**Hand-over note: arc welding arm for cell builder**

The customer builds small welding cells and sells them through dealers to metal fabricators. He needs a six-axis arc welding robot arm with wire feed, torch and stand, 1,000 a year. Controller cabinet and welding set are his.

What he needs:

- 6 kg at the tool face, centred up to 100 mm ahead of it and 60 mm off its axis. Reach 1,402 mm from the upright turning axis to the wrist centre.
- Seams 0.7 to 1.2 m above the floor and 0.6 to 1 m from the turning axis, torch pointing down.
- At least 150° of turn each way; 130°/s on the three main axes and 300°/s on the wrist axes. Repeatability ±0.1 mm.
- Tool face to ISO 9409-1-40-4-M6.
- A 15 kg wire spool to EN ISO 544, up to 300 mm across, rides on the robot. One person changes it without tools.
- The cabinet gives three-phase 200 V, for 2,750 W of motors in all.
- Spatter and grinding dust, 0 to 45 °C, IP54 for the arm.
- At most 350 kg complete with stand and full spool, as dealers unload with small stackers.
- Dealers' fitters do the repairs. They must be able to reset every axis with the covers on, and axis positions must survive two years in store without power.
- If a main axis overruns at full speed, the main structure must survive.

Works cost should stay under €14,000 without cabinet and welding set. That is what lets a dealer sell a cell to a ten-man shop.

The maker is a general machine works. It cannot heat-treat aluminium, and its deburring drum takes only small pieces, so long edges cost machine time or handwork.

---

**What the load asks of each axis**

The load centre lies 200 mm from the wrist centre (100 mm to the tool face, 100 mm beyond) and 60 mm aside, so 209 mm out. That gives 6 × 9.81 × 0.209 = 12.3 N m, and the wrist's own weight adds about 1.5. The bend axis (J5) therefore holds 13.8 N m and has 15 rated. The roll axis (J4) sees the same with the wrist bent square, and has 25. The twist axis (J6) needs 6 × 9.81 × 0.06 = 3.5 N m and has 11.

The shoulder (J2) is the hard case. Stretched level, the payload takes 6 × 9.81 × 1.45 = 85 N m. I estimate 64 kg of arm and feeder beyond the shoulder, centred 0.61 m out, for another 383 N m. That makes 468 N m against 480 rated, from a 1 kW motor of 4.8 N m through 121 to 1 at 83 % efficiency. The motor's brake holds 9 × 121 = 1,089 N m. This thin margin governs much of what follows.

The elbow (J3) needs an estimated 130 N m and has 245. The turret (J1) lifts nothing. With about 51 kg m² stretched out, its 730 N m peak gives 14 rad/s², so it reaches 150°/s in about 0.2 s.

**Reach, and the height of the shoulder**

The shoulder stands 160 mm ahead of the turning axis. The lower arm is 580 mm long, and the wrist centre lies 650 mm along and 125 mm above the elbow: 160 + 580 + √(650² + 125²) = 1,402 mm.

The torch hangs about 0.28 m below the wrist, so the highest seam puts the wrist centre 1.48 m up. A 600 mm pedestal brings the shoulder to 1,030 mm. Straight above the farthest high seam the wrist centre is √(0.84² + 0.45²) = 0.95 m from the shoulder, and above the nearest low one 0.44 m. The arm spans 0.34 to 1.24 m. But the torch stands 100 + 85 = 185 mm ahead of the wrist centre: with the tool face pointing straight out, the nearest low seam leaves √(0.255² + 0.05²) = 0.26 m, which is too near.

**Elbow motor on the elbow, or a link from below**

A parallel link would let the elbow motor sit on the turret. Its 6.6 kg at 580 mm costs the shoulder 38 N m, which I would like to have back. But a link adds pivots to be sealed against spatter, and its dead points confine the elbow to less than half a turn. The motor goes on the elbow axis, which keeps 250° of travel.

The lower arm sits on one side only. Each cycloidal reducer has angular contact bearings that carry the arm, so a second side would add a casting and two bearings. The elbow housing brings the forearm back to the middle plane.

**Iron below, aluminium above**

Base and turret are cast iron, since their weight does not load the shoulder. Lower arm, elbow housing and forearm are A356-T6. Iron at the same walls would weigh 2.7 times as much and take the shoulder past its rating. The works cannot do the T6 treatment, so it is a delivery condition on the foundry.

The lower arm is a box with 10 mm walls. At a hatch opening near the elbow it is about 127 × 85 mm, with a section modulus near 111,000 mm³. The whole 1,400 N m shoulder peak would give 13 MPa in bending there, against a yield of 180. The hatch is split into three openings, and the two 35 mm bridges between them keep the box closed in torsion.

**Cables through the turning axis**

A motor on the J1 axis would block the harness, and a harness outside would sweep through the spatter. So the reducer is hollow, the motor stands 84 mm off centre, and a 24-tooth pinion drives an 88-tooth gear.

The gears go ahead of the reducer. Their 0.16 mm of play at 66 mm radius, divided by 32.54, is 0.10 mm at full reach. Behind the reducer it would be 3.4 mm.

The wires lie loose in a 40 mm acetal liner and twist 170° in 315 mm, or 540° a metre. At J4, which has its stop at 170°, they twist 170° in 330 mm, or 515. The screened cables are good for 600. At shoulder and elbow the wires cross in arches of split conduit. Welding lead, gas and water run outside, where they can be changed without opening the arm.

**A wrist driven by belts**

The J5 and J6 motors could sit behind the elbow, with concentric shafts through the forearm. That would relieve the elbow of only 7 N m and cost long shafts with their bearings. Instead both 100 W motors lie across the forearm, 90 mm long between cover faces 96 mm apart, each with a belt under a side cover. J6 goes on through a cross shaft on the bend axis and a pair of mitre gears. Strain wave units fit the narrow wrist, and the hollow one at J4 lets the harness through.

**Overruns**

A stretched arm turning at full speed carries about 176 J. The J1 pads are 4 mm thick; squeezed quite flat, they would still pass 176 / 0.004 = 44 kN. So they sit on a soft steel finger that bends about 10 mm at an estimated 22 kN. It is then unscrewed from the back of the base and renewed. J2 and J3 have room for polyurethane buffers, with estimated peaks of 27 and 11 kN.

Forward, the pedestal top leaves the lower arm only 141°, so the J2 buffer has to act sooner. The land that meets it stands on a cast lug, turned 25° about the shoulder, and touches at 131.5°. The buffer takes 170 J in about 2 × 170 / 27,000 = 12.6 mm. At 125 mm from the axis that is 5.8°, so the arm comes to rest at 137°. That leaves out the motor's push and the arm's weight, which alone adds about 350 N m × 0.1 rad = 35 J.

**Making a thousand a year within the price**

Sand castings suit this number, as their patterns cost far less than dies. Dies and moulds are spent mostly where one shape serves twice: one moulded cap fits the J2 and J3 motors, and one die-cast cover fits both sides of the forearm. The two wrist motors and their plates are also alike.

Most brackets and flat covers are laser-cut sheet. The pedestal is two folded 6 mm channels welded between 16 mm plates. Long plates get a 0.4 mm chamfer on the mill, since they do not fit the drum. Motors, reducers, belts, bearings, feeder and torch are bought.

**Spool, assembly and service**

The spool turns on a spindle behind the shoulder, 1,145 mm above the floor. A sprung felt brake stays on the spindle, and a collar with a thumb screw frees the spool.

The arm is built on a stand: base, reducer and turret, then lower arm, elbow, and a forearm built on the bench. Both harnesses come with their plugs on and are drawn in afterwards, with a hand through the floor of the base. They meet behind the lower arm's hatch, so either can be changed alone. The robot is then bolted to its pedestal.

Gauge holes on the outside reset J1 to J5, and the tool face's pin resets J6 once the torch mount is off. The 8.5 Ah encoder battery has a spare socket beside it, so a fresh one goes in before the old one comes out.

**Check against the brief**

- Payload 6 kg: to be tested. J2 at full stretch has less than 3 % in hand on estimated masses and gear losses, and J5 about 8 %.
- Reach: met, 1,402 mm. Seam zone: not shown. The nearest low seams need the tool face turned aside; joint angles for the whole zone, with J4 within ±90° and J6 within 0 to 300°, must be worked out before release.
- Turn: met, ±170°. Speeds: 150, 160 and 170°/s, then 340, 340 and 520, met with the arm drawn in and a light tool. At full load and stretch: missed on rated power; short overloads are to be tested. Lifting at 130°/s then takes 468 × 2.27 = 1,062 W at J2, above its motor's 1 kW. At 300°/s J5 takes 13.8 × 5.24 = 72 W, and its 100 W motor gives about 59 W after losses. Unless the test reaches the speeds asked, J2 needs a motor of at least 1,062 / 0.83 = 1,280 W and J5 one of at least 72 / 0.59 = 122 W before release; the arm's weighed mass and measured gear losses must settle both. J1 lifts nothing and must then give up the extra 302 W or more, at the cost of slower starts; room for the J5 motor has to be worked out.
- Repeatability: to be tested.
- Tool face: met, four M6 on a 40 mm circle with a 25 mm recess and 6 mm pin. Spool size and change without tools: met, with a 50 mm hub, a hood that clears 300 mm and a thumb screw.
- Supply: met, 200 V and 2,750 W.
- IP54 and 0 to 45 °C: to be tested. The sealing relies on liquid gasket under the covers.
- Mass: to be weighed; 300 kg is an estimate.
- Resetting with covers on: met, though J6 needs the torch mount off. Storage: met by capacity, 8.5 Ah / 0.4 mA = 21,250 h, or 2.4 years.
- Overrun: to be tested. At J2 forward the estimated 137° is only 4° short of the pedestal top at 141°; the sum must be redone with weight and motor push, and if they use that up, the lug must be turned further and J2's 130° cut to match. With the elbow folded right back, the hose saddle behind the feeder still strikes the plate first; whether its sheet bends before the castings suffer is part of the test. A forearm bent in under the lower arm strikes the pedestal before the buffer too: lying level there with J2 at 130°, its axis would be 1,030 − 580 × sin 40° − 125 = 532 mm up, below the plate's top at 592. No buffer softens that blow, and whether the castings survive it must be tested as well; if they don't, the plate needs a buffer or J2 an earlier stop. The J1 finger is spent each time.
- Cost: not costed; parts and labour have yet to be added up against the €14,000. Sand castings, shared tools, sheet parts and the welded pedestal serve it.

Trade-offs I accept: the torch cable holds J4 to ±90° and J6 to 0 to 300°, and the front buffer holds J2 to 130° forward. Without a hard stop at J4, a wrong zero could overtwist its harness, tear the forearm's earth and bare 200 V wires. So a steel finger on the roll housing meets a screw head on the roll shaft's rim at 170° each way, which leaves J4 ±168°. J4's 56 N m press on it with 56 / 0.066 = 850 N; a blow at full speed is to be tested. The pedestal's window edges are dressed by hand to a 0.4 mm chamfer, as a hand reaches in through them. The larger J2 and J5 motors and the cut at J1 are not in the model yet: it still has the 1 kW J2 motor, the 100 W J5 motor and J1's full power.

design.py (build123d, millimetres) builds the pieces and their assembly, and ends with product, the parts list, where each made piece names the folder of its shop programs. Its other words: bodies: what moves as one, the first standing still; joins: how the copies of a body hold; joints: a tree, each at 0 in the pose drawn; couples: gears, screws, belts and cables; springs: their two ends; cables: drawn only; order: each copy with the way it comes from, and how far; show: about six seconds of the product at work; stands: false if it is held, hung or bolted down; mounted: what a wall, door or bench holds; yearly: how many are made in a year; spec: the ratings, loads, sizes and flows of such a product; drives: what moves each axis; tools: tool points with their payload; harnesses: wires and cables with their ends, holds and runs, cut to length; tolerances: datums, sizes and fits that matter, by piece. Part 1 of 6:

FILE: design.py
"""Six-axis arc welding robot, 6 kg payload and 1402 mm reach, with its wire feed and torch, on a welded pedestal."""

import functools
import math
from collections import namedtuple

from build123d import *


# A group of like holes: the way their mouths face, the level of the mouths, their places in the other two coordinates.
# kind: drill, blind (with the drill's point), ream, pin (reamed blind), tap (blind), tap through, mill (flat floor) or seat (a fit with a lead-in).
Holes = namedtuple("Holes", "axis level spots d depth kind pitch", defaults=("drill", None))
Servo = namedtuple("Servo", "side corner circle screw pilot pilot_h flange length shaft shaft_l key")
Cycloid = namedtuple("Cycloid", "od circle count screw body flange top carrier out out_circle out_count out_screw bore")
Fold = namedtuple("Fold", "t r x0 x1 leg0 leg1")  # sheet, inner radius, outside ends of the base, heights of the legs
CENTRE = [(0, 0)]


def polar(r, angle, at=(0, 0)):
    return at[0] + r * math.cos(math.radians(angle)), at[1] + r * math.sin(math.radians(angle))


def ring(circle, count, start=0, at=(0, 0)):
    return [polar(circle / 2, start + 360 * k / count, at) for k in range(count)]


def grid(us, vs):
    return [(u, v) for u in us for v in vs]


def swung(corners, angle, at=(0, 0)):
    """Corners turned about the origin, and then moved."""
    return [(*polar(v, angle + 90, polar(u, angle, at)), *radius) for u, v, *radius in corners]


def both_sides(half):
    return half + [(u, -v, *radius) for u, v, *radius in half[::-1]]


# ---- Standards
PITCH = {3: 0.5, 4: 0.7, 5: 0.8, 6: 1, 8: 1.25, 10: 1.5, 12: 1.75, 16: 2}
CLEAR = {3: 3.4, 4: 4.5, 5: 5.5, 6: 6.6, 8: 9, 10: 11, 12: 13.5, 16: 18}
CAP_HEAD = {3: (5.5, 2.5), 4: (7, 3), 5: (8.5, 4), 6: (10, 5), 8: (13, 6), 10: (16, 8), 12: (18, 10)}  # across, key
HEX_HEAD = {10: (16, 6.4), 16: (24, 10)}  # across flats, high
LEAD_IN, DRAFT, SLIP, TIGHT = 0.5, 1.5, 0.04, 0.01  # SLIP comes off each spigot; TIGHT is the interference of a small bearing seat
EDGE_BREAK, CAST_EDGE = 0.4, 1  # where a hand meets them, cut edges are chamfered and cast ones rounded
MILLED_PLAY = 0.1  # in the pilots that are too large for the boring head
BOND_LINE, PIN_RUN_OUT = 0.02, 0.5  # play of a seat with retaining compound; how far the drill runs past a blind reamer

BASE_Z = 600
SHOULDER = (160, 430)
ARM_L, ROLL_RISE, FOREARM_L, FLANGE_L = 580, 125, 650, 100
SWIVEL, LEAN, DIP, ROLL, BEND, TWIST = -5, -2.5, 38, -65, 80, 151
J1_RANGE, J2_RANGE, J3_RANGE = (-170, 170), (-90, 130), (-180, 70)
J1_END, J2_ENDS, J3_ENDS = J1_RANGE[1] + 0.5, (J2_RANGE[0] - 1.5, J2_RANGE[1] + 1.5), (J3_RANGE[0] - 2, J3_RANGE[1] + 2)  # where the buffers are met

# ---- Pedestal
PLATE_T, PAD_T, PAD_SIDE = 16, 8, 96
TOP_SIZE, COLUMN_DEPTH, WINDOW = (690, 410), 370, (146, 94)
WINDOW_CUT = (-WINDOW[0] / 2, WINDOW[0] / 2, -10, WINDOW[1], 4)
FOOT_SIZE, ANCHORS = (600, 560), grid((-260, 260), (-240, 240))
ANCHOR_HOLES = Holes("+Z", PLATE_T, ANCHORS, 22, PLATE_T)
COLUMN = Fold(6, 8, -198, 198, COLUMN_DEPTH / 2, COLUMN_DEPTH / 2)
COLUMN_H = BASE_Z - PAD_T - 2 * PLATE_T
BASE_BOLTS = grid((-150, 150), (-150, 150))
TOP_TAPS = Holes("+Z", PLATE_T, BASE_BOLTS, 16, PLATE_T, "tap through")

# ---- Bought drives
SERVO_130 = Servo(130, 165, 145, 8, 110, 6, 12, 130, 22, 50, 6)
SERVO_130_SHORT = SERVO_130._replace(length=104)
SERVO_100 = Servo(100, 130, 115, 8, 95, 5, 12, 158, 16, 35, 5)
SERVO_60 = Servo(60, 80, 70, 4, 50, 3, 6, 90, 8, 18, 0)
SERVO_40 = Servo(40, 53, 46, 3, 30, 2.5, 5, 132, 8, 22, 0)
SHAFT_STEP, ENCODER_D, ENCODER_L = 10, 88, 30
SIDE_SOCKETS = grid((-78,), (-14, 14))  # on the terminal box of a 130 mm motor, facing its flange
SMALL_SOCKETS, SMALL_SOCKET_H = (-34, -66), 3  # power and encoder sockets of a wrist motor
TOP_SOCKETS, END_SOCKETS = grid((-16, 16), (18,)), grid((8,), (-7, 7))  # those of the J1 and J4 motors
J1_UNIT = Cycloid(222, 206, 12, 8, 190, 15, 40, 160, 47, 120, 8, 10, 50)
# The carrier screws, of class 12.9, are drawn to 48 kN at J2 and 35 kN at J3. At a friction of 0.15 they hold 4320 and 1550 N m, more than the reducers' shock ratings.
J2_UNIT = Cycloid(222, 206, 16, 8, 190, 15, 33, 160, 40, 120, 10, 12, 37)
J3_UNIT = Cycloid(145, 132, 12, 6, 118, 12, 33, 96, 40, 74, 8, 10, 37)
SPIGOT_L, CORD, INPUT_END = 23, 2.5, 26
CASE_SEAL_Z, MOTOR_SEAL_Z, INPUT_HUB_D = -8, 2.4, 84
TUBE_SEAL, FLANGE_SEAL, CARRIER_SEAL, SQUEEZED = (47.5, 1.5), (162, 1.5), (45, CORD), 0.8  # O-rings as bore and cord, and what is left of the cord
J2_REGISTER = (FLANGE_SEAL[0], 5)  # in the back of the J2 case; it centres the motor flange
J1_STAGE, J2_RATIO, J3_RATIO, J4_STAGE, J5_RATIO, J6_RATIO = 32.54, 121, 108, 50, 80, 50
BELT_PITCH, BELT_W, PULLEY_W = 3, 9, 12.7  # HTD 3M
WRIST_TEETH, ROLL_TEETH = 30, (40, 25)
SMALL_SHAFT, FLAT, SET_SCREW_L = 8, 3.5, 4
KEY, KEY_FLOOR, HUB_KEYWAY, KEY_BACK = (3, 10), 2.2, 5.4, 6.5  # DIN 6885 A 3 x 3 x 10, as on the servos' 8 mm shafts: both keyways' floors from the axis, and its middle from the shaft's end
GREASE_WAY, GREASE_INSET = 6, 10


def case_spots(unit, at=(0, 0)):
    return ring(unit.circle, unit.count, 180 / unit.count, at)


def carrier_spots(unit, at=(0, 0)):
    return ring(unit.out_circle, unit.out_count, 180 / unit.out_count, at)


def motor_spots(servo, at=(0, 0)):
    return ring(servo.circle, 4, 45, at)


def grease_port(axis, level, spot, depth):
    """A thread M10x1 whose core hole runs on to the output side of a reducer."""
    return [Holes(axis, level, [spot], 10, 11, "tap", 1), Holes(axis, level, [spot], 9, depth, "blind")]


# ---- Base: a 340 foot with four holes of 18 on a square of 300
BASE_SIDE, BASE_FOOT, BASE_H, DRUM_R = 340, 22, 175, (169.4, 166)
TOE_W, TOE_PROUD = 66, 4  # the corners of the foot stand out from its sides
DECK = (62, 80, 84)  # screw face, reducer seat, top of its boss
BASE_BACK, BACK_W, BACK_H = -172, 160, 150
BACK_PAD = [(-BACK_W / 2 - 4, 0), (BACK_W / 2 + 4, 0), (BACK_W / 2, BACK_H + 4, 10), (58, BASE_H, 10), (-58, BASE_H, 10), (-BACK_W / 2, BACK_H + 4, 10)]
BACK_SCREWS = grid((-69, 69), (20, 132))
BOARD_Z, BOARD_SIZE, BOARD_T, BOARD_RISE = 122, (60, 30), 1.6, 6
BOARD_HOLES = grid((-25, 25), (0,))
BATTERY_AT, EARTH_AT = (0, 95), grid((42,), (96, 132))
BATTERY = (26, 50)  # size C
TRUNK_Z, ENTRY, ENTRY_T, ENTRY_SCREWS = 33, (96, 44), 14, grid((-40, 40), (0,))
HARNESS_WAY = (-30, 30, TRUNK_Z - 18, TRUNK_Z + 18)
# The hollow under the deck is shut by a cover, sunk into the floor. A hand reaches it through the pedestal, whose window it passes
FLOOR_T, HAND_WAY, HAND_WAY_L, BOTTOM_RIM, BOTTOM_Z, BOTTOM_T = 10, 144, 30, 12, 7, 2
BOTTOM_SCREWS = [(u - HAND_WAY_L * (u < 0), v) for u, v in ring(HAND_WAY + BOTTOM_RIM + 1, 8, 22.5)]
TRUNK_D, TRUNK_CLIP_X = 18, -78
TRUNK_CLIP_Z, TRUNK_CLIP_AT = TRUNK_Z + TRUNK_D / 2 + 2, (TRUNK_CLIP_X, TRUNK_D / 2 + 8.5)
LINER_BORE, LINER_FOOT, LINER_COLLAR = 40, 50, (55, 3)
J1_OUTLET_AT, J1_OUTLET_Z, OUTLET_SEAL = (0, J1_UNIT.carrier / 2 - GREASE_INSET), 68, (8, 1.5)
J1_OUTLET = grease_port("+Y", 168.5, (0, J1_OUTLET_Z), 103.5)
# J1 stop: a tooth on the turret's hub meets the pads on a mild steel finger, which is screwed into a notch of the drum from outside. The finger tapers, and an
# overrun at full speed and reach (176 J) bends it by about 10 mm, with up to 22 kN, which both castings bear; it is then drawn out and renewed
TURRET_HUB_R, TOOTH_R, TOOTH_HALF, J1_PAD, J1_PAD_R = 119, 139, 13, (20, 15, 4), 137
STOP_Z, STOP_T, STOP_FINGER, STOP_NOTCH, STOP_CHEEK, STOP_BAR = 158, 16, (123, 169), 64, (16, 12), (22, 116)
STOP_SCREWS = grid((-46, 46), (STOP_Z + STOP_T / 2,))
STOP_HOLES = Holes("-X", BASE_BACK - STOP_BAR[0], [(u, v - STOP_Z) for u, v in STOP_SCREWS], CLEAR[8], STOP_BAR[0])
NOTCH_CUT = (BASE_BACK - 14, -142, -STOP_NOTCH / 2, STOP_NOTCH / 2)
DOG_Z, DOG_ANGLES = 158, [side + a for side in (90, 270) for a in (-58, -27, -5.5, 5.5, 27, 58)]
BASE_HOLES = {
    "reducer pilot": Holes("+Z", DECK[2], CENTRE, J1_UNIT.carrier, DECK[2] - DECK[1], "seat"),
    "liner collar": Holes("+Z", DECK[1], CENTRE, LINER_COLLAR[0] + 0.5, LINER_COLLAR[1] + 0.2, "mill"),
    "cable way": Holes("+Z", DECK[1] - LINER_COLLAR[1] - 0.2, CENTRE, LINER_FOOT, 19, "mill"),
    "outlet seal": Holes("+Z", DECK[1], [J1_OUTLET_AT], OUTLET_SEAL[0] + 2 * OUTLET_SEAL[1], SQUEEZED * OUTLET_SEAL[1], "mill"),
    "grease way": Holes("+Z", DECK[1], [J1_OUTLET_AT], GREASE_WAY, 11, "blind"),
    "bottom screws": Holes("-Z", BOTTOM_Z, BOTTOM_SCREWS, 4, FLOOR_T, "tap through"),
    "trunk clip": Holes("-Z", TRUNK_CLIP_Z, [TRUNK_CLIP_AT], 6, 10, "tap"),
    "carrier screws": Holes("+Z", DECK[1], carrier_spots(J1_UNIT), CLEAR[10], 22),
    "bolt faces": Holes("+Z", BASE_FOOT, BASE_BOLTS, 32, 2, "mill"),
    "bolt holes": Holes("-Z", 0, BASE_BOLTS, CLEAR[16], BASE_FOOT),
    "jack screws": Holes("-Z", 0, grid((-118, 118), (-150, 150)), 10, BASE_FOOT, "tap through"),
    "entry screws": Holes("-X", BASE_BACK, [(u, TRUNK_Z + v) for u, v in ENTRY_SCREWS], 5, 8, "tap"),
    "housing screws": Holes("-X", BASE_BACK, BACK_SCREWS, 6, 12, "tap"),
    "board posts": Holes("-X", BASE_BACK, [(u, BOARD_Z + v) for u, v in BOARD_HOLES], 3, 7, "tap"),
    "battery clip": Holes("-X", BASE_BACK, [BATTERY_AT], 6, 10, "tap"),
    "earth screws": Holes("-X", BASE_BACK, EARTH_AT, 6, 10, "tap"),
    "stop screws": Holes("-X", BASE_BACK, STOP_SCREWS, 8, 24, "tap through"),
}
BOOT_END, BOOT_HALF, BOOT_FLANGE, BOOT_WALL, PANEL_Z = -290, 58, 10, 6, 31
BOOT_STOCK = 3.5
BOOT_SIDE = [(-176, 2), (BOOT_END - BOOT_STOCK, 2), (BOOT_END - BOOT_STOCK, 60), (-228, 66, 34), (-210, 147, 16), (-176, 147)]
BOOT_ROOM = [(-164, 9), (BOOT_END + 12, 9), (BOOT_END + 12, 54), (-223, 60, 40), (-205, 141, 10), (-164, 141)]
BULKHEAD, BULKHEAD_T, BULKHEAD_SCREWS, INSERT_BACK = (113, 43), 4, grid((-51.5, 51.5), (-16, 16)), 8  # heavy-duty housing of size 16 B
SOCKET_AT, SOCKET_D, SOCKET_FLAT, SOCKET_L, SOCKET_BACK = (-246, 33), 32, 15, 12, 9  # on the far side
# The battery is changed through a lid on the housing's sloping back
LID_AT, LID_LEAN, LID, LID_T, LID_STOCK, GASKET_T = (-224, 111), 12.5, (100, 70), 2, 3, 2
LID_WAY, LID_SEAT = (-39, 39, -24, 24, 10), (-BOOT_HALF - 4, BOOT_HALF + 4, -LID[1] / 2 - 2, LID[1] / 2 + 2)
LID_TAPS = Holes("+Z", 0, grid((-43, 43), (-28, 28)), 4, 7.5, "tap")
BOOT_HOLES = {
    "flange screws": Holes("+X", BASE_BACK, BACK_SCREWS, CLEAR[6], BOOT_FLANGE + 3),
    "screw faces": Holes("-X", BASE_BACK - BOOT_FLANGE - 3, BACK_SCREWS, 12, 3, "mill"),
    "socket screws": Holes("-X", BOOT_END, [(u, PANEL_Z + v) for u, v in BULKHEAD_SCREWS], 4, 7, "tap"),
    "earth stud": Holes("+Y", BOOT_HALF, [(-200, 76)], 5, BOOT_WALL, "tap through"),
}

# ---- Turret
J1_SEAT, SKIRT_Z, SKIRT_R, FLOOR_Z, CONE_TOP, RIM_Z = DECK[1] + J1_UNIT.out, 177, 168, 200, 243, 356
MODULE, WHEEL_TEETH, PINION_TEETH, BACKLASH = 1.5, 88, 24, 0.08
WHEEL_Z, WHEEL_W, WHEEL_BORE, WHEEL_SCREWS = 156, 14, 58, ring(72, 6)
PINION_L, PINION_W, PINION_HUB, PINION_SINK = 35, 16, 28, (22, 9)
PINION_KEYWAY = SERVO_100.shaft / 2 + 2.3
INPUT_HUB_TAPS = Holes("+Z", WHEEL_Z - J1_SEAT, WHEEL_SCREWS, 5, 10)
WHEEL_HOLES = {
    "screw sinks": Holes("+Z", WHEEL_W, WHEEL_SCREWS, 10, 5, "mill"),
    "screw holes": Holes("+Z", WHEEL_W - 5, WHEEL_SCREWS, CLEAR[5], WHEEL_W - 5),
}
J1_MOTOR_ANGLE = -24 * 360 / WHEEL_TEETH
J1_MOTOR = polar(MODULE * (WHEEL_TEETH + PINION_TEETH) / 2, J1_MOTOR_ANGLE)
TUBE_D, TUBE_BORE, TUBE_L, TUBE_FLANGE, J1_LIP = J1_UNIT.bore, 44, 130, (66, 4), (62, 7)
TUBE_GROOVE = (TUBE_D - 2 * SQUEEZED * TUBE_SEAL[1], 12, 14.2)  # root, from, to
BOSS_R, BOSS_FRONT, RECESS_R, J2_MOTOR_Y, UNIT_Y = 112, -50, 97, -25, 45
TUB_WALL, TUB_COVE, NOTCH_Z, POST_X, POST_Y, POST_BOLTS, TAIL_X = 8, 12, 296, -18, -158, (246, 290), -208
# The tub in plan at four heights, from its back round the near side to the nose, and round the far side.
TUB = {
    190: ([(-104, 0), (-98, -68), (-83, -124), (-50, -150), (24, -153), (82, -126), (122, -84), (148, -42), (157, 0)], [(-92, 40), (-40, 62), (10, 68), (70, 62), (140, 40)]),
    245: ([(-94, 0), (-90, -68), (-81, -124), (-50, -150), (24, -152), (86, -122), (130, -78), (172, -42), (186, 0)], [(-84, 34), (-40, 52), (10, 57), (80, 50), (166, 35)]),
    300: ([(-90, 0), (-88, -68), (-80, -124), (-50, -150), (24, -152), (90, -118), (138, -68), (198, -41), (214, 0)], [(-80, 30), (-40, 46), (10, 52), (90, 42), (194, 30)]),
    RIM_Z: ([(-90, 0), (-88, -68), (-80, -124), (-50, -150), (24, -152), (92, -114), (142, -58), (222, -38), (240, 0)], [(-80, 30), (-40, 46), (10, 51), (100, 39), (220, 28)]),
}
# The tub's far wall ties the shoulder to the J2 stops: it is thickened there on the inside, and its rim runs into the boss in a cove
SHOULDER_TIE, SHOULDER_TIE_Y, SHOULDER_TIE_T = (42, 124, 304, RIM_Z + 12, 10), 24, 20
SHOULDER_COVE = [(SHOULDER_TIE[0], 336), (SHOULDER_TIE[0], RIM_Z), (67, 365, 24), (56, 390), (64, 390), (104, 336)]
TURRET_TOOTH = [(108, 36), (117, TOOTH_HALF, 8), (TOOTH_R - 0.3, TOOTH_HALF, 2), (TOOTH_R, 0), (TOOTH_R - 0.3, -TOOTH_HALF, 2), (117, -TOOTH_HALF, 8), (108, -36)]
# J2 stops: a cast block between tub and cone bears two buffers, which lands on the arm's flanks press along their axes (27 kN at 170 J)
J2_BUFFER, J2_BUFFER_Y, J2_LANDS, J2_LAND_Z, J2_LAND_HALF = (40, 30, 8, 10), 106, (-66, 95), 125, 22
J2_SEATS = [land + math.copysign(J2_BUFFER[1], land) for land in J2_LANDS]
# The front land stands on a lug, turned about the shoulder, so that the arm comes to rest before it reaches the pedestal's top plate
J2_LUG_TURN = 25
J2_SEAT_ANGLES = (J2_ENDS[0], J2_ENDS[1] + J2_LUG_TURN)
J2_LUG = swung([(50, 53), (J2_LANDS[1], J2_LAND_Z - J2_LAND_HALF - 2, 4), (J2_LANDS[1], J2_LAND_Z + J2_LAND_HALF + 2, 4), (0, J2_LAND_Z + J2_LAND_HALF + 2)], -J2_LUG_TURN)
J2_LUG_POCKET = swung([(62, 104, 6), (83, 108, 6), (83, 137, 6), (46, 137, 6)], -J2_LUG_TURN)  # keeps the lug's walls near those of the arm
J2_BLOCK, J2_BLOCK_POCKET = [(12, 200), (12, 333.5, 4), (62, 334.5, 8), (89.5, 287), (107, 246, 8), (100, 200)], [(32, 250, 8), (32, 310, 8), (52, 310, 8), (80, 250, 8)]
J2_SEAT_CUTS = [swung([(u, J2_LAND_Z + v, 10.5) for u, v in both_sides([(x, 36), (x - math.copysign(22, x), 36)])], -end, SHOULDER) for x, end in zip(J2_SEATS, J2_SEAT_ANGLES)]
J2_BUFFER_TAP = Holes("+Z", 0, CENTRE, J2_BUFFER[2], J2_BUFFER[3] + 1, "tap")
J1_MOTOR_SEAT, TAIL_ROOT, TAIL_HALF = (-64, 40, -135, 28), -118, 26
TAIL_SCREWS, SILL_SCREWS, NOTCH = grid((-162, -136), (0,)), grid((-23, -6), (52,)), (-37, 10)
DRAIN_AT, DRAIN_FACE = (0, FLOOR_Z + 1), (14, 5)  # level with the floor of the well and the top of the J1 seal; the drill starts on a spot face
TURRET_HOLES = {
    "J1 reducer pilot": Holes("-Z", J1_SEAT, CENTRE, J1_UNIT.body + MILLED_PLAY, SPIGOT_L + 3, "seat"),
    "gear room": Holes("-Z", J1_SEAT + SPIGOT_L + 3, CENTRE, 142, 23, "mill"),
    "J1 case screws": Holes("-Z", J1_SEAT, case_spots(J1_UNIT), 8, 17, "tap"),
    "tube way": Holes("+Z", FLOOR_Z - J1_LIP[1], CENTRE, TUBE_D + 4, 18, "mill"),
    "J1 motor screws": Holes("+Z", FLOOR_Z, motor_spots(SERVO_100, J1_MOTOR), 8, 15, "tap"),
    "J1 motor pilot": Holes("+Z", FLOOR_Z, [J1_MOTOR], SERVO_100.pilot, 6, "seat"),
    "pinion room": Holes("+Z", FLOOR_Z - 6, [J1_MOTOR], 44, 41, "mill"),
    "seal seat": Holes("+Z", FLOOR_Z, CENTRE, *J1_LIP, "seat"),
    "J1 grease ports": Holes("+Z", FLOOR_Z, [(-56, 0), (40, -23)], 10, 25, "tap through", 1),  # inlet and vent
    "harness screws": Holes("+Z", NOTCH_Z, SILL_SCREWS, 6, 12, "tap"),
    "tail screws": Holes("+Z", CONE_TOP + 2, TAIL_SCREWS, 8, 10, "tap"),
    "J2 reducer pilot": Holes("+Y", UNIT_Y, [SHOULDER], J2_UNIT.body + MILLED_PLAY, UNIT_Y - J2_MOTOR_Y + 1, "seat"),
    "J2 case screws": Holes("+Y", UNIT_Y, case_spots(J2_UNIT, SHOULDER), 8, 17, "tap"),
    "drain face": Holes("+Y", SKIRT_R, [DRAIN_AT], *DRAIN_FACE, "mill"),
    "drain": Holes("+Y", SKIRT_R - DRAIN_FACE[1], [DRAIN_AT], 8, 15),
    "post bolts": Holes("-Y", POST_Y, grid((POST_X,), POST_BOLTS), 10, 18, "tap through"),
}
TURRET_EYES = [Holes("+Y", 22, [polar(120, 14, SHOULDER)], 6, 44), Holes("+Y", 26, [(-188, 210)], 9, 52), Holes("+Y", TOOTH_HALF, [(130, 136)], 7, 2 * TOOTH_HALF)]  # the casting is screwed down by these on the mill
ADAPTER_L, ADAPTER_WEB, ADAPTER_SCREWS = UNIT_Y - SPIGOT_L - J2_MOTOR_Y, 26, ring(175, 6)
ADAPTER_TAPS = Holes("-Z", -SPIGOT_L, ADAPTER_SCREWS, 6, 12)
ADAPTER_HOLES = {
    "screw sinks": Holes("-Z", 0, ADAPTER_SCREWS, 11, 7, "mill"),
    "screw holes": Holes("-Z", 7, ADAPTER_SCREWS, CLEAR[6], ADAPTER_L - 7),
    "motor screws": Holes("-Z", 0, motor_spots(SERVO_130), 8, 16, "tap"),
    "grease ports": Holes("-Z", 0, ring(144, 2, 90), 10, ADAPTER_WEB, "tap through", 1),
}
TIE_BRACKET, TIE_W = Fold(2, 2, -6, 29, 0, 40), 12
GUARD, GUARD_Z, TRUNK_BUSH_L, TRUNK_BRACKET_T = (60, 2), (205.5, 395), 20, 6  # the tube in which the trunk twists above the turret's floor
GUARD_SEAL = (52, 65, 8)  # squeezed by a third between guard and floor
RISER_TAP = Holes("+Z", TRUNK_BRACKET_T, [(-4, 110)], 6, TRUNK_BRACKET_T, "tap through")

# ---- Lower arm: z along it from J2, y across
ARM_Y, HUB_Y, ARM_MID, ARM_WALL, ARM_EDGE = (85, 170), (80, 178), 128, 10, 14
ARM_ROWS = [(40, -92, 98), (90, -68, 94), (140, -58, 89), (190, -56, 86), (240, -55, 83), (290, -54, 80), (340, -53, 78), (390, -52, 76), (440, -52, 74), (490, -54, 72), (540, -64, 70)]  # z, back, front
HUBS = [(0, BOSS_R, 88, J2_UNIT), (ARM_L, 87, 64, J3_UNIT)]  # z, radius, radius of the mouth, reducer
WEB_Y, HUB_COVER_T, HUB_SCREWS = 103, 4, 6
PLUG_WAY, GLAND_FLANGE, GLAND_T, GLAND_SCREWS = 40, (70, 50), 5, grid((-28, 28), (0,))  # the harness's finished plugs pass the way
GLAND_TAPS = Holes("+Z", HUB_COVER_T, GLAND_SCREWS, 5, HUB_COVER_T, "tap through")
HATCH_Z, HATCH, HATCH_Y, HATCH_T = 295, (92, 330), 174, 2
HATCH_SCREWS = grid((-39, 39), (-140, 0, 140))
HATCH_WAY, HATCH_WAYS = 64, [(176, 64), (HATCH_Z, 104), (414, 64)]  # z and length; the bridges between them keep the box closed in torsion
ARM_PADS, ARM_PAD_X, ARM_CLIPS, ARM_CLIP_Y = [(125, 195), (402, 452)], (-62, 12), grid((-20,), (178, 412)), 104
# The buffers stand in pockets that leave them room to bulge. Each takes an overrun of J3 (75 J) in 13 mm, with 11 kN
J3_BUFFER, BUFFER_AT, BUFFER_X, BUFFER_POCKET = (30, 30, 8, 10), (113, 488), (-42, 60), (43, 16)
OUTLET_Y, OUTLET_R = 95, 14  # the grease leaves each carrier inside its seal, and the arm through the web of its hub
ARM_OUTLETS = [grease_port("-X", -BOSS_R + 0.5, (OUTLET_Y, 0), 103), grease_port("+Z", ARM_L + HUBS[1][1] - 0.5, (0, OUTLET_Y), 78)]
ARM_EARTH, CARRIER_GROOVE = (22, 165), (22, 25.3, 0, SQUEEZED * CORD)
ARM_HOLES = {
    "shoulder pilot": Holes("-Y", HUB_Y[0], CENTRE, J2_UNIT.carrier, ARM_Y[0] - HUB_Y[0], "seat"),
    "elbow pilot": Holes("-Y", HUB_Y[0], [(0, ARM_L)], J3_UNIT.carrier, ARM_Y[0] - HUB_Y[0], "seat"),
    "shoulder screws": Holes("-Y", ARM_Y[0], carrier_spots(J2_UNIT), CLEAR[12], 22),
    "elbow screws": Holes("-Y", ARM_Y[0], carrier_spots(J3_UNIT, (0, ARM_L)), CLEAR[10], 22),
    "grease ways": Holes("-Y", ARM_Y[0], [(-OUTLET_R, 0), (0, ARM_L + OUTLET_R)], 8, 9, "blind"),
    "shoulder screw faces": Holes("+Y", WEB_Y + 2, carrier_spots(J2_UNIT), 26, 2, "mill"),
    "elbow screw faces": Holes("+Y", WEB_Y + 2, carrier_spots(J3_UNIT, (0, ARM_L)), 23, 2, "mill"),
    "earth screw": Holes("+Y", ARM_CLIP_Y, [ARM_EARTH], 5, 11, "tap"),
    "clip screws": Holes("-Y", ARM_Y[0] - 3, ARM_CLIPS, 6, ARM_CLIP_Y - ARM_Y[0] + 3, "tap through"),
    "cover screws": Holes("+Y", HUB_Y[1], [s for z, _, mouth, _ in HUBS for s in ring(2 * mouth + 16, HUB_SCREWS, at=(0, z))], 4, 9, "tap"),
    "hatch screws": Holes("+Y", HATCH_Y, [(u, HATCH_Z + v) for u, v in HATCH_SCREWS], 4, 9, "tap"),
    **{f"hose clip {k + 1}": Holes("+X", x, [(112, z)], 4, 5, "tap") for k, (x, z) in enumerate(((82.2, 250), (76.8, 366)))},
    "back buffer pocket": Holes("-X", BUFFER_X[0] - BUFFER_POCKET[1], [BUFFER_AT], *BUFFER_POCKET, "mill"),
    "front buffer pocket": Holes("+X", BUFFER_X[1] + BUFFER_POCKET[1], [BUFFER_AT], *BUFFER_POCKET, "mill"),
    "back buffer": Holes("-X", BUFFER_X[0], [BUFFER_AT], J3_BUFFER[2], 12, "tap through"),
    "front buffer": Holes("+X", BUFFER_X[1], [BUFFER_AT], J3_BUFFER[2], 12, "tap through"),
}

# ---- Elbow housing: x along the forearm from J3
ELBOW_R, J3_MOTOR_Y, SHELF_Z, BARREL_R, BARREL_L, BARREL_BORE = 87, -25, 78, 72, 136, 124
ROLL_AXIS = (0, ROLL_RISE)
ELBOW_WEB = [(-66, 20), (-66, SHELF_Z, 6), (8, SHELF_Z), (8, 100), (130, 100), (130, 56), (92, 48, 24), (78, -20), (0, -20)]
PAD_Z, PAD_SCREWS = 201, grid((28, 88), (-22, 22))
ELBOW_GLAND, GLAND_Y, BARREL_FLOOR = (106, ROLL_RISE + 14), 76, 75  # the floor keeps 9 of wall over the relief for the J3 motor
# J3 stop: a cast lug with a flat flank square to each of the two buffers; at its root it is wider by its draft
J3_FLANKS = [swung([(x + math.copysign(J3_BUFFER[1] - 2, x), BUFFER_AT[1] - ARM_L + v) for v in (-14, 17)], end) for x, end in zip(BUFFER_X, J3_ENDS)]
STOP_LUG = [*J3_FLANKS[0], (78, 62, 8), *J3_FLANKS[1][::-1], (131, 80, 8), (108, 101, 12)]
LUG_BUTTRESS, BUTTRESS_Y = [(*polar(76, a), 20) for a in (66, 48, 30, 12)] + [(76, -6, 2), (84, -6, 2), (95, 42, 24), (126, 53, 2), (126, 82), (110, 90), (31, 90)], 76
RING_SCREWS, CAP_SCREWS, BACK_MOUTH = ring(133, 8, 22.5), grid((-52, 52), (-41, 41)), (123, 78)  # with the cap off, a driver reaches the J4 motor plate through the mouth
ELBOW_TIE = (0, TIE_BRACKET.x1 + 4.5)
MOTOR_RELIEF = [(u, v, 11) for u, v in ((-80, -80), (80, -80), (80, 66), (-80, 66))]
ELBOW_HOLES = {
    "J3 flange room": Holes("+Y", UNIT_Y + 20, CENTRE, J3_UNIT.od + 3, 20, "mill"),
    "J3 reducer pilot": Holes("+Y", UNIT_Y, CENTRE, J3_UNIT.body, SPIGOT_L + 2, "seat"),
    "J3 case screws": Holes("+Y", UNIT_Y, case_spots(J3_UNIT), 6, 15, "tap"),
    "plug way": Holes("+Y", GLAND_Y, [ELBOW_GLAND], 30, 24, "mill"),
    "gland screws": Holes("+Y", GLAND_Y, swung(GLAND_SCREWS, 90, ELBOW_GLAND), 5, 8.5, "tap"),
    "J3 motor pilot": Holes("-Y", J3_MOTOR_Y, CENTRE, SERVO_130.pilot, 46, "seat"),
    "J3 motor screws": Holes("-Y", J3_MOTOR_Y, motor_spots(SERVO_130), 8, 16, "tap"),
    "ring pilot": Holes("+X", BARREL_L, [ROLL_AXIS], BARREL_BORE, 21, "seat"),
    "ring screws": Holes("+X", BARREL_L, [(u, ROLL_RISE + v) for u, v in RING_SCREWS], 4, 12, "tap"),
    "grease inlet": Holes("+X", ELBOW_R, [(8, 0)], 10, 33, "tap through", 1),
    "grease vent": Holes("-X", -ELBOW_R, [(8, 0)], 10, 33, "tap through", 1),
    "cap screws": Holes("-X", 0, [(u, ROLL_RISE + v) for u, v in CAP_SCREWS], 4, 8, "tap"),
    "bracket screw": Holes("-X", 0, [(ELBOW_TIE[0], ROLL_RISE + ELBOW_TIE[1])], 6, 11, "tap through"),
    "feeder screws": Holes("+Z", PAD_Z, PAD_SCREWS, 8, 20, "tap through"),
}
# In the near side of the barrel, at an angle round it and a level along it: two plugged threads for valves, and four for plates and clips.
BARREL_TAPS = [(Holes("+Z", 0, CENTRE, 8, 10, "tap through", 1), [(147, 51), (183, 73)]), (Holes("+Z", 0, CENTRE, 4, 4, "tap"), [(166, 22), (202, 22), (144, 80), (202, 70)])]
MOTOR_CAP, MOTOR_CAP_FLANGE, MOTOR_CAP_SCREWS, CAP_WALL = (100, 38), 122, ring(112, 4, 45), 3
J2_CAP_TAPS, J3_CAP_TAPS = [Holes("-Z", -servo.length, MOTOR_CAP_SCREWS, 4, 10) for servo in (SERVO_130, SERVO_130_SHORT)]
CAP_CROWN, CAP_SHOULDER, CAP_COVE = (36, 2), 8, CAP_WALL / 2
ROLL_CAP, ROLL_CAP_R = (132, 88, 72), 24  # wide, high, deep
CAP_PORT, CAP_PORT_D = (20, 0), 28  # the plugs of the J3 motor and the feeder pass it
CAP_LEADS = {"J3 power": ((5, 5), 5.5), "J3 encoder": ((-6, 3), 4.5), "feeder": ((1, -7), 5.5)}  # place in the grommet, diameter over the sleeve

# ---- J4: levels along the roll axis from J3
RING_T, RING_SPIGOT, SLEEVE_D, SLEEVE_L = 14, 5, 128, 78
J4_SEAT = BARREL_L + RING_T
J4_OD, J4_BODY, J4_FLANGE, J4_OUT, J4_IN = 95, 74, 8, 19, -31.5  # hollow strain wave unit, size 20
J4_CASE_SCREWS, J4_OUT_SCREWS, J4_IN_SCREWS = ring(84, 12), ring(46, 8), ring(27.5, 6)
J4_OUT_TAPS, J4_IN_TAPS = Holes("+Z", J4_OUT, J4_OUT_SCREWS, 4, 6.5), Holes("-Z", J4_IN, J4_IN_SCREWS, 3, 4.5)
SLEEVE_SCREWS, POSTS, POST_L, MOTOR_PLATE_T = ring(112, 6, 30), grid((-32, 32), (-32, 32)), 30, 4
J4_BELT, J4_CENTRES = 171, 36
ROLL_JOURNAL, ROLL_SEAT, ROLL_BORE, ROLL_WEB, NECK_D, NECK_T, NECK_X = 70, (90, 24), 56, 10, 126, 12, 241
NECK_SCREWS = [polar(55, side + a) for side in (90, 270) for a in (-20, 0, 20)]
ROLL_BEARING, ROLL_PILOT = (ROLL_JOURNAL, ROLL_SEAT[0], 10), (36, 2)
ROLL_SHAFT_L = NECK_X - J4_SEAT - J4_OUT
GUIDE_D, GUIDE_BORE, GUIDE_L, GUIDE_HEAD = 19, 15, 80, 30
SLEEVE_PORT_Z, SLEEVE_PORTS = 38, (186, 238)
RING_HOLES = {
    "screw sinks": Holes("+Z", RING_T, RING_SCREWS, 8, 5, "mill"),
    "screw holes": Holes("+Z", RING_T - 5, RING_SCREWS, CLEAR[4], RING_T - 5),
    "reducer screws": Holes("+Z", RING_T, J4_CASE_SCREWS, 3, 9, "tap"),
    "housing screws": Holes("+Z", RING_T, SLEEVE_SCREWS, 5, 11, "tap"),
    "posts": Holes("-Z", -RING_SPIGOT, POSTS, 5, 10, "tap"),
}
SLEEVE_HOLES = {
    "screw sinks": Holes("+Z", SLEEVE_L, SLEEVE_SCREWS, 10, 38, "mill"),
    "screw holes": Holes("-Z", 0, SLEEVE_SCREWS, CLEAR[5], SLEEVE_L - 38),
    "head reliefs": Holes("-Z", 0, RING_SCREWS, 9, 14, "mill"),  # the ring screws back out into these, and the J4 drive comes forward whole with its belt
}
ROLL_SHAFT_HOLES = {
    "reducer screws": Holes("-Z", 0, J4_OUT_SCREWS, CLEAR[4], ROLL_WEB),
    "forearm screws": Holes("+Z", ROLL_SHAFT_L, NECK_SCREWS, 6, NECK_T, "tap through"),
}
J4_PLATE_TAPS = Holes("+Z", MOTOR_PLATE_T, motor_spots(SERVO_40, (-J4_CENTRES, 0)), 3, MOTOR_PLATE_T, "tap through")
# J4 stop: a finger in a slot of the roll housing meets a screw head on the roll shaft's rim at 170 degrees each way, before the harness is overtwisted
J4_STOP_ANGLE, J4_STOP_T, J4_STOP_SCREWS = 315, 12, grid((0,), (56, 70))
J4_STOP = [(60, 48), (69, 48), (69, 90), (63.9, 90), (63.9, 77.5), (60, 77.5)]  # radius, and level from the J4 seat
J4_STOP_SLOT = [(-6.05, 42, 5), (6.05, 42, 5), (6.05, 79), (-6.05, 79)]
J4_STOP_HOLES, J4_STOP_TAPS = Holes("+X", 69, J4_STOP_SCREWS, CLEAR[5], 9), Holes("+X", 60, J4_STOP_SCREWS, 5, 8, "tap")
J4_DOG_SPOT = [(0, ROLL_SHAFT_L - NECK_T / 2)]
J4_DOG_HOLES = [Holes("+X", NECK_D / 2, J4_DOG_SPOT, 20, 0.5, "mill"), Holes("+X", NECK_D / 2 - 0.5, J4_DOG_SPOT, 6, 13, "tap")]

# ---- Forearm: the origin is the wrist centre, y is the J5 axis
FORE_BACK, FORE_HALF, FORE_R, FORK_HALF, FORK_ROOT, FLARE_END = NECK_X - FOREARM_L, 48, 46, 34.5, (-66, -122), -335
COVER_BACK, COVER_H, COVER_WALL, COVER_EDGE, COVER_GRIP = -368, 20, 3, 13, 6
COVER_SCREWS = grid((-322, -218, -112, -40), (-38.5, 38.5))
J5_BELT, J6_BELT = 420, 633
J5_CENTRES, J6_CENTRES = [(length - WRIST_TEETH * BELT_PITCH) / 2 for length in (J5_BELT, J6_BELT)]
PLATE_Y, PULLEY_Y, WRIST_PLATE, WRIST_PLATE_SCREWS = FORE_HALF - MOTOR_PLATE_T, 49.5, (66, 82), grid((-13, 13), (-36.5, 36.5))
MOTOR_WINDOW, WINDOW_SHIFT = (94, 63), -14
J5_SEAT, J5_OUT, FLAT_UNIT_D, J5_FLANGE, J5_CASE_SCREWS, J5_OUT_SCREWS = 42, 23, 62, (77, 4), ring(70, 8, 22.5), ring(26, 6, 30)
FORK_BEARING, FORK_BEARING_Y, RETAINER, RETAINER_SCREWS = (50, 65, 7), -37, (78, 61, 2), ring(71.5, 4, 45)
FORK_FLOAT = 0.2  # each way, for the outer ring: the J5 reducer alone locates the wrist
RETAINER_Y = FORK_BEARING_Y - FORK_BEARING[2] - FORK_FLOAT
BUSH_D, BUSH_L, NECK_WALL, NECK_SPIGOT = 24, 14, 22, 4
BUSH_BOSS, J4_TIE_X = (36, 63), -33  # the loom twists between the tie behind the elbow and the bush in the end of this boss
NECK_FLAT, NECK_FLAT_Z = (FORE_BACK + NECK_T, FORE_BACK + NECK_T + 14, -54, 54), FORE_R + 0.3
FOREARM_HOLES = {
    "neck screws": Holes("-X", FORE_BACK, NECK_SCREWS, CLEAR[6], NECK_T + 3),
    "cable bush": Holes("-X", FORE_BACK - NECK_SPIGOT, CENTRE, BUSH_D, BUSH_BOSS[1] + 5, "mill"),
    "J5 flange room": Holes("+Y", FORE_HALF, CENTRE, 79, FORE_HALF - J5_SEAT, "mill"),
    "J5 reducer pilot": Holes("+Y", J5_SEAT, CENTRE, FLAT_UNIT_D, 9, "seat"),
    "J5 case screws": Holes("+Y", J5_SEAT, J5_CASE_SCREWS, 3, 8, "tap through"),
    "retainer room": Holes("-Y", -FORE_HALF, CENTRE, 79, FORE_HALF + RETAINER_Y, "mill"),
    "bearing seat": Holes("-Y", RETAINER_Y, CENTRE, FORK_BEARING[1], FORK_BEARING[2] + 2 * FORK_FLOAT, "seat"),
    "trunnion way": Holes("-Y", FORK_BEARING_Y + FORK_FLOAT, CENTRE, RETAINER[1], 4, "mill"),
    "retainer screws": Holes("-Y", RETAINER_Y, RETAINER_SCREWS, 3, 10, "tap through"),
    "J5 plate screws": Holes("+Y", PLATE_Y, [(u - J5_CENTRES, v) for u, v in WRIST_PLATE_SCREWS], 4, 9, "tap through"),
    "J6 plate screws": Holes("-Y", -PLATE_Y, [(u - J6_CENTRES, v) for u, v in WRIST_PLATE_SCREWS], 4, 9, "tap through"),
    "J5 cover screws": Holes("+Y", FORE_HALF, COVER_SCREWS, 4, 7, "tap"),
    "J6 cover screws": Holes("-Y", -FORE_HALF, COVER_SCREWS, 4, 7, "tap"),
}
FORK_DRAIN = Holes("+Z", 0, [(41, 0)], 10, 12, "tap through", 1)  # of the motor bay, in the lower slope of the fork's root
WRIST_PLATE_TAPS = Holes("+Z", MOTOR_PLATE_T, motor_spots(SERVO_60), 4, MOTOR_PLATE_T, "tap through")

# ---- Wrist: x is the J6 axis
WRIST_R, WRIST_HALF, NOSE_X, J6_SEAT, J6_OUT, J6_SPIGOT = 37, 32, 42, 61.5, 88, (46, 2)
J6_CASE_SCREWS, J6_OUT_SCREWS, TRUNNION_SCREWS = ring(54, 8, 22.5), ring(37, 8, 22.5), ring(42, 4, 45)
TRUNNION_D, TRUNNION_IN, TRUNNION_OUT, CROSS_BEARING, TWIST_BEARING = 35, 8, 15, (8, 19, 6), (12, 28, 8)
MITRE_TEETH, MITRE_FACE, MITRE_BACK, MITRE_SCREW = 24, 5, 24, 19  # module 1
MITRE_KEY = 17
TWIST_BEARING_X = (MITRE_BACK + 1, J6_SEAT - J6_SPIGOT[1] - TWIST_BEARING[2])  # one at the mitre gear and one at the wave generator, with the shaft's collar between them
SHAFT_TIP, CAM_END, WRIST_WEB = 10, 73, 5
TWIST_END, CAM_WASHER = CAM_END - 0.5, (4.3, 12, 1)  # the end screw clamps wave generator and front inner ring against the shaft's collar
TWIST_TAP = Holes("+Z", TWIST_END, CENTRE, 4, 9.5, "tap")
CROSS_SEAL, PILOT_SEAL = (SMALL_SHAFT, 16, 7), (16, 1.5)
WRIST_PORTS = [Holes(axis, level, [(6, 0)], 8, 23, "tap through", 1) for axis, level in (("+Z", WRIST_R), ("-Z", -WRIST_R))]  # grease inlet and outlet of the mitre gears
J5_OUT_TAPS, J6_OUT_TAPS = Holes("-Z", J5_OUT, J5_OUT_SCREWS, 4, 8), Holes("+Z", J6_OUT, J6_OUT_SCREWS, 3, 7)
MITRE_TAP = Holes("+X", 9, [(0, MITRE_SCREW)], 3, 6)
TRUNNION_HOLES = {
    "screw sinks": Holes("+Z", TRUNNION_OUT, TRUNNION_SCREWS, 6, 3, "mill"),
    "screw holes": Holes("+Z", TRUNNION_OUT - 3, TRUNNION_SCREWS, CLEAR[3], TRUNNION_OUT - 3),
}
WRIST_HOLES = {
    "reducer room": Holes("+Y", WRIST_HALF, CENTRE, FLAT_UNIT_D + 2, WRIST_HALF - J5_OUT - 2, "mill"),
    "output pilot": Holes("+Y", J5_OUT + 2, CENTRE, 44, 2, "seat"),
    "output screws": Holes("+Y", J5_OUT, J5_OUT_SCREWS, CLEAR[4], WRIST_WEB),
    "trunnion seat": Holes("-Y", -WRIST_HALF, CENTRE, TRUNNION_D, WRIST_HALF + J5_OUT - WRIST_WEB, "seat"),
    "trunnion screws": Holes("-Y", -WRIST_HALF, TRUNNION_SCREWS, 3, 9, "tap"),
    "J6 reducer pilot": Holes("+X", J6_SEAT, CENTRE, J6_SPIGOT[0], J6_SPIGOT[1] + 0.5, "seat"),
    "bearing seat": Holes("+X", J6_SEAT - J6_SPIGOT[1] - 0.5, CENTRE, TWIST_BEARING[1], J6_SEAT - J6_SPIGOT[1] - 0.5 - TWIST_BEARING_X[0], "seat"),
    "gear way": Holes("+X", TWIST_BEARING_X[0], CENTRE, 26, TWIST_BEARING_X[0] - 9, "mill"),
    "J6 case screws": Holes("+X", J6_SEAT, J6_CASE_SCREWS, 3, 9, "tap"),
}
FLANGE_D, FLANGE_T, FLANGE_RECESS = 50, FLANGE_L - J6_OUT, (25, 6)  # ISO 9409-1-40-4-M6
TOOL_SCREWS, TOOL_PIN, FLANGE_PILOT = ring(40, 4, 45), [(20, 0)], 20
FLANGE_HOLES = {
    "recess": Holes("+Z", 0, CENTRE, *FLANGE_RECESS, "seat"),
    "screw sinks": Holes("+Z", 0, J6_OUT_SCREWS, 6, 6, "mill"),
    "screw holes": Holes("+Z", -6, J6_OUT_SCREWS, CLEAR[3], FLANGE_T - 6),
    "tool screws": Holes("+Z", 0, TOOL_SCREWS, 6, FLANGE_T, "tap through"),
    "pin hole": Holes("+Z", 0, TOOL_PIN, 6, FLANGE_T, "ream"),
    "grease port": Holes("+Z", -FLANGE_RECESS[1], CENTRE, 8, FLANGE_T + 2 - FLANGE_RECESS[1], "tap through", 1),  # of the J6 reducer
}

# ---- Mastering
# At zero, a two-pin gauge enters a blind reamed hole on each side of J1 to J5; no cover comes off for it.
# J6 is set by a gauge on the flange's pin that bears on the milled side of the wrist body.
ZERO_HOLES = {
    "Base": [Holes("+Y", DRUM_R[1] + 1, [(0, 140)], 6, 6, "pin")],
    "Turret": [Holes("+Y", SKIRT_R, [(0, 185)], 6, 10, "pin"), Holes("+X", SHOULDER[0] + BOSS_R + 0.5, [(34, SHOULDER[1])], 6, 10, "pin")],
    "Lower arm": [Holes("+X", BOSS_R, [(95, 0)], 6, 10, "pin"), Holes("-X", -ELBOW_R, [(95, ARM_L)], 6, 10, "pin")],
    "Elbow housing": [Holes("-X", -ELBOW_R, [(30, 0)], 6, 10, "pin")],
    "Roll housing": [Holes("+X", SLEEVE_D / 2, [(0, 68)], 6, 10, "pin")],
    "Forearm": [Holes("+Y", NECK_D / 2, [(FORE_BACK + NECK_T / 2, 0)], 6, 10, "pin"), Holes("+Z", FORE_R, [(0, -40)], 4, 6, "pin")],
    "Wrist body": [Holes("+Z", WRIST_R, [(0, -24)], 4, 8, "pin")],
}

# ---- Torch mount: z from the flange
INSULATOR, SENSOR, SENSOR_NOSE, SENSOR_SCREWS, HOLDER_SCREWS = (74, 17), (76, 42), (46, 6), ring(62, 4), grid((-12, 12), (0,))
HOLDER_Z, INSULATOR_SINK, WASHER_T = INSULATOR[1] + SENSOR[1] + SENSOR_NOSE[1], 11, 1.6  # the earthed screw heads stay 3.4 under the sensor
HOLDER_W, HOLDER_T, TORCH_X, TORCH_D, CLAMP_HALF, CLAMP_GAP, CLAMP_BAR = 25, 10, 62, 28, 27, 1, (20, 15)  # the bar stays elastic under the full preload of its screws
TORCH_Z, TORCH_FLAT, TORCH_PLAY, CLAMP_SCREWS = 20, 10, 0.25, grid((-20.5, 20.5), (0,))
CLAMP_Z, TORCH_SLOT = TORCH_Z + TORCH_D / 2, TORCH_D + SLIP  # the torch's flat lies on the floor of the slot, its shoulders on the holder's sides
SENSOR_PILOT, SENSOR_PIN, HOLDER_PINS, DOWEL = (20, 3), [polar(31, 22.5)], [(-18, -7), (18, 7)], (4, 12)
TORCH_BACK, NECK_START, NECK_BEND, NECK_R, NECK_L, NOZZLE = 44, 34, 22, 120, 92, (24, 110)
SENSOR_TAPS = Holes("+Z", SENSOR[1] + SENSOR_NOSE[1], HOLDER_SCREWS, 6, 12)
SENSOR_PORT, SENSOR_PLUG_L = Rot(0, 0, 58) * Pos(SENSOR[0] / 2 - 3, 0, 22) * Rot(0, 90, 0), 52
INSULATOR_HOLES = {
    "screw sinks": Holes("+Z", INSULATOR[1], TOOL_SCREWS, 13, INSULATOR_SINK, "mill"),
    "screw holes": Holes("+Z", INSULATOR[1] - INSULATOR_SINK, TOOL_SCREWS, CLEAR[6], INSULATOR[1] - INSULATOR_SINK),
    "sensor screws": Holes("+Z", INSULATOR[1], SENSOR_SCREWS, 5, INSULATOR[1], "tap through"),
    "pin hole": Holes("-Z", 0, TOOL_PIN, 6, 9, "pin"),  # both are blind, so that no pin bridges it
    "sensor pin": Holes("+Z", INSULATOR[1], SENSOR_PIN, DOWEL[0], 7, "pin"),
}
HOLDER_HOLES = {
    "sensor screws": Holes("+Z", HOLDER_T, HOLDER_SCREWS, CLEAR[6], HOLDER_T),
    "pin hole": Holes("+Z", HOLDER_T, HOLDER_PINS[1:], DOWEL[0], HOLDER_T, "ream"),
    "clamp screws": Holes("+Z", CLAMP_Z - CLAMP_GAP, [(TORCH_X + u, v) for u, v in CLAMP_SCREWS], 5, 12, "tap"),
}
CLAMP_HOLES = Holes("+Z", CLAMP_BAR[1], CLAMP_SCREWS, CLEAR[5], CLAMP_BAR[1])

# ---- Spool holder: z along the spindle from the face of the conduit arm
SPOOL_AT, SPOOL_D, SPOOL_W, SPOOL_BORE, SPOOL_Z, SPOOL_RIBS = (-84, 545), 268, 100, 50.5, 14, 48
POST, POST_Z, POST_SCREWS = (50, 20), (228, 560), (480, 540)
CONDUIT_ARM, CONDUIT_ANGLE, TAB_Y, TAB_W, FITTING_Z = Fold(8, 10, -120, 250, 0, 72), 150, -72, 64, 44
HOOD_R, HOOD_TIP, HOOD_TIP_R, HOOD_H, HOOD_RIM, HOOD_T = 166, (-62, 186), 26, 24, 8, 2.6  # clears a spool of 300
HOOD_CATCH_ANGLE = 64
SPOOL_CORE, COIL_D, FITTING_L = 140, 250, 130
SPINDLE_D, SPINDLE_L, SPINDLE_FOOT, HUB_FLANGE, COLLAR, FELT_T = 30, 141, (44, 5), (108, 7), (54, 16), 2
SPOOL_DISC, SPOOL_PLAY = (80, 4), 0.5
# The brake stays on the spindle when the spool is changed: 80 N of spring in the hub press it on the felt, for about 1.2 N m and 10 to 17 N of wire pull
BRAKE_ROOM, BRAKE_SHIM, CIRCLIP = (43, 66), (SPINDLE_D, 42, 2), (28.6, 1.5)
BRAKE_WIRE, BRAKE_D, BRAKE_COILS, BRAKE_FREE, BRAKE_FITTED = 3, 38, 3, 36.5, 24
BRAKE_Z = SPOOL_Z + BRAKE_ROOM[1] + BRAKE_SHIM[2]
CIRCLIP_Z = BRAKE_Z + BRAKE_FITTED + BRAKE_SHIM[2]
DRIVE_PIN = Holes("+Z", 0, [(44.5, 0)], 7.8, HUB_FLANGE[1])  # hub of 50 and pin of 8 for the spool of EN ISO 544: bore 50.5 to 53, hole of 10 at 44.5, 100 to 103 wide
ARM_SPOTS = [polar(math.hypot(POST_X - SPOOL_AT[0], z - SPOOL_AT[1]), math.degrees(math.atan2(z - SPOOL_AT[1], POST_X - SPOOL_AT[0])) - CONDUIT_ANGLE) for z in POST_SCREWS]
HOOD_SPOTS, HOOD_WASHER = [(70, -20), (-66, 10)], (6.4, 20, 2)
CONDUIT_ARM_TAPS = [Holes("+Z", CONDUIT_ARM.t, spots, d, CONDUIT_ARM.t, "tap through") for spots, d in ((ARM_SPOTS, 8), (HOOD_SPOTS, 6))]

HOOD_SCREWS = [polar(math.hypot(u, v), math.degrees(math.atan2(v, u)) + CONDUIT_ANGLE) for u, v in HOOD_SPOTS]
HOOD_HOLES = [Holes("+Z", HOOD_T, CENTRE, SPINDLE_FOOT[0] + 2, HOOD_T, "mill"), Holes("+Z", HOOD_T, HOOD_SCREWS, 7, HOOD_T)]
POST_HOLES = [Holes("+Y", POST[1] / 2, grid((0,), levels), CLEAR[d], POST[1]) for levels, d in ((POST_BOLTS, 10), (POST_SCREWS, 8))]
SPINDLE_TAP = Holes("-Z", 0, CENTRE, 12, 22, "tap")
SPINDLE_GROOVE = (26, 121.5, 134.5)  # takes the thumb screw at every width, so that a slack collar still keeps the spool on
CIRCLIP_GROOVE = (CIRCLIP[0], CIRCLIP_Z - 0.1, CIRCLIP_Z + CIRCLIP[1])  # DIN 471
COLLAR_TAP = Holes("+X", COLLAR[0] / 2, [(0, COLLAR[1] / 2)], 8, 14, "tap through")
HOSE_PLATE_T, COUPLING_H, HOSE_SPOTS = 8, 28, grid((-120, -98, -76, -54), (65,))  # water out, water back, gas and welding current
HOSE_PLATE_TAPS = Holes("+Z", HOSE_PLATE_T, HOSE_SPOTS, 8, HOSE_PLATE_T, "tap through")

# ---- Feeder: x forward and z up from the front edge of the tray's top
TRAY_AT, TRAY_TILT, TRAY_L = (108, 250), 11, 330
TRAY, BRACKET = Fold(3, 3, -70, 70, 24, 24), Fold(4, 4, -66.8, 66.8, 46, 46)
BRACKET_SPAN, TRAY_SCREWS, CLINCH_D = (6, 106), grid((-22, -78), (-15,)), 8.7
FEEDER_X, FEEDER_SIZE, FEEDER_PAD, WIRE_Z = -112, (176, 100), 6, 118
INLET_X, OUTLET_X, PLUG_L, FEEDER_SOCKET = -100, 136, 160, (18, 60)
PLUG_THREAD = Holes("-Z", -12, CENTRE, 33, 12, pitch=2)
FEEDER_SCREWS, FEED_ROLLS = grid((-74, 74), (-41, 41)), grid((2, 42), (WIRE_Z - 18, WIRE_Z + 18))
FEEDER_COVER_TAPS, FEED_ROLL_TAPS = Holes("-Y", 8, grid((-70, 50), (26, 68)), 4, 9), Holes("-Y", 8, FEED_ROLLS, 5, 11)
FEED_MOTOR_AT = (22, 90)
FEED_MOTOR_TAPS = Holes("+Y", 28, ring(68, 3, 90, FEED_MOTOR_AT), 4, 7)
SADDLE_FLAT, SADDLE_R, SADDLE_TURN, SADDLE_W, SADDLE_T, SADDLE_Y = 80, 34, 140, 60, 4, -38
SADDLE_X, SADDLE_SCREWS = -280, grid((12, 36), (18,))
STRAP_X, STRAP_W, STRAP_NOTCH = 68, 12, 3  # the strap that holds lead and hoses on the saddle lies in two notches
TRAY_WINDOW = (22, 56, -155, -113, 3)
TRAY_NUTS = Holes("+Z", TRAY.t, [(v, FEEDER_X + u) for u, v in FEEDER_SCREWS] + [(SADDLE_Y + v, SADDLE_X - u) for u, v in SADDLE_SCREWS], CLINCH_D, TRAY.t)

# ---- Harness: the bundle's diameter up the arm and in the forearm
RISER_D, WRIST_LOOM_D = 13, 8
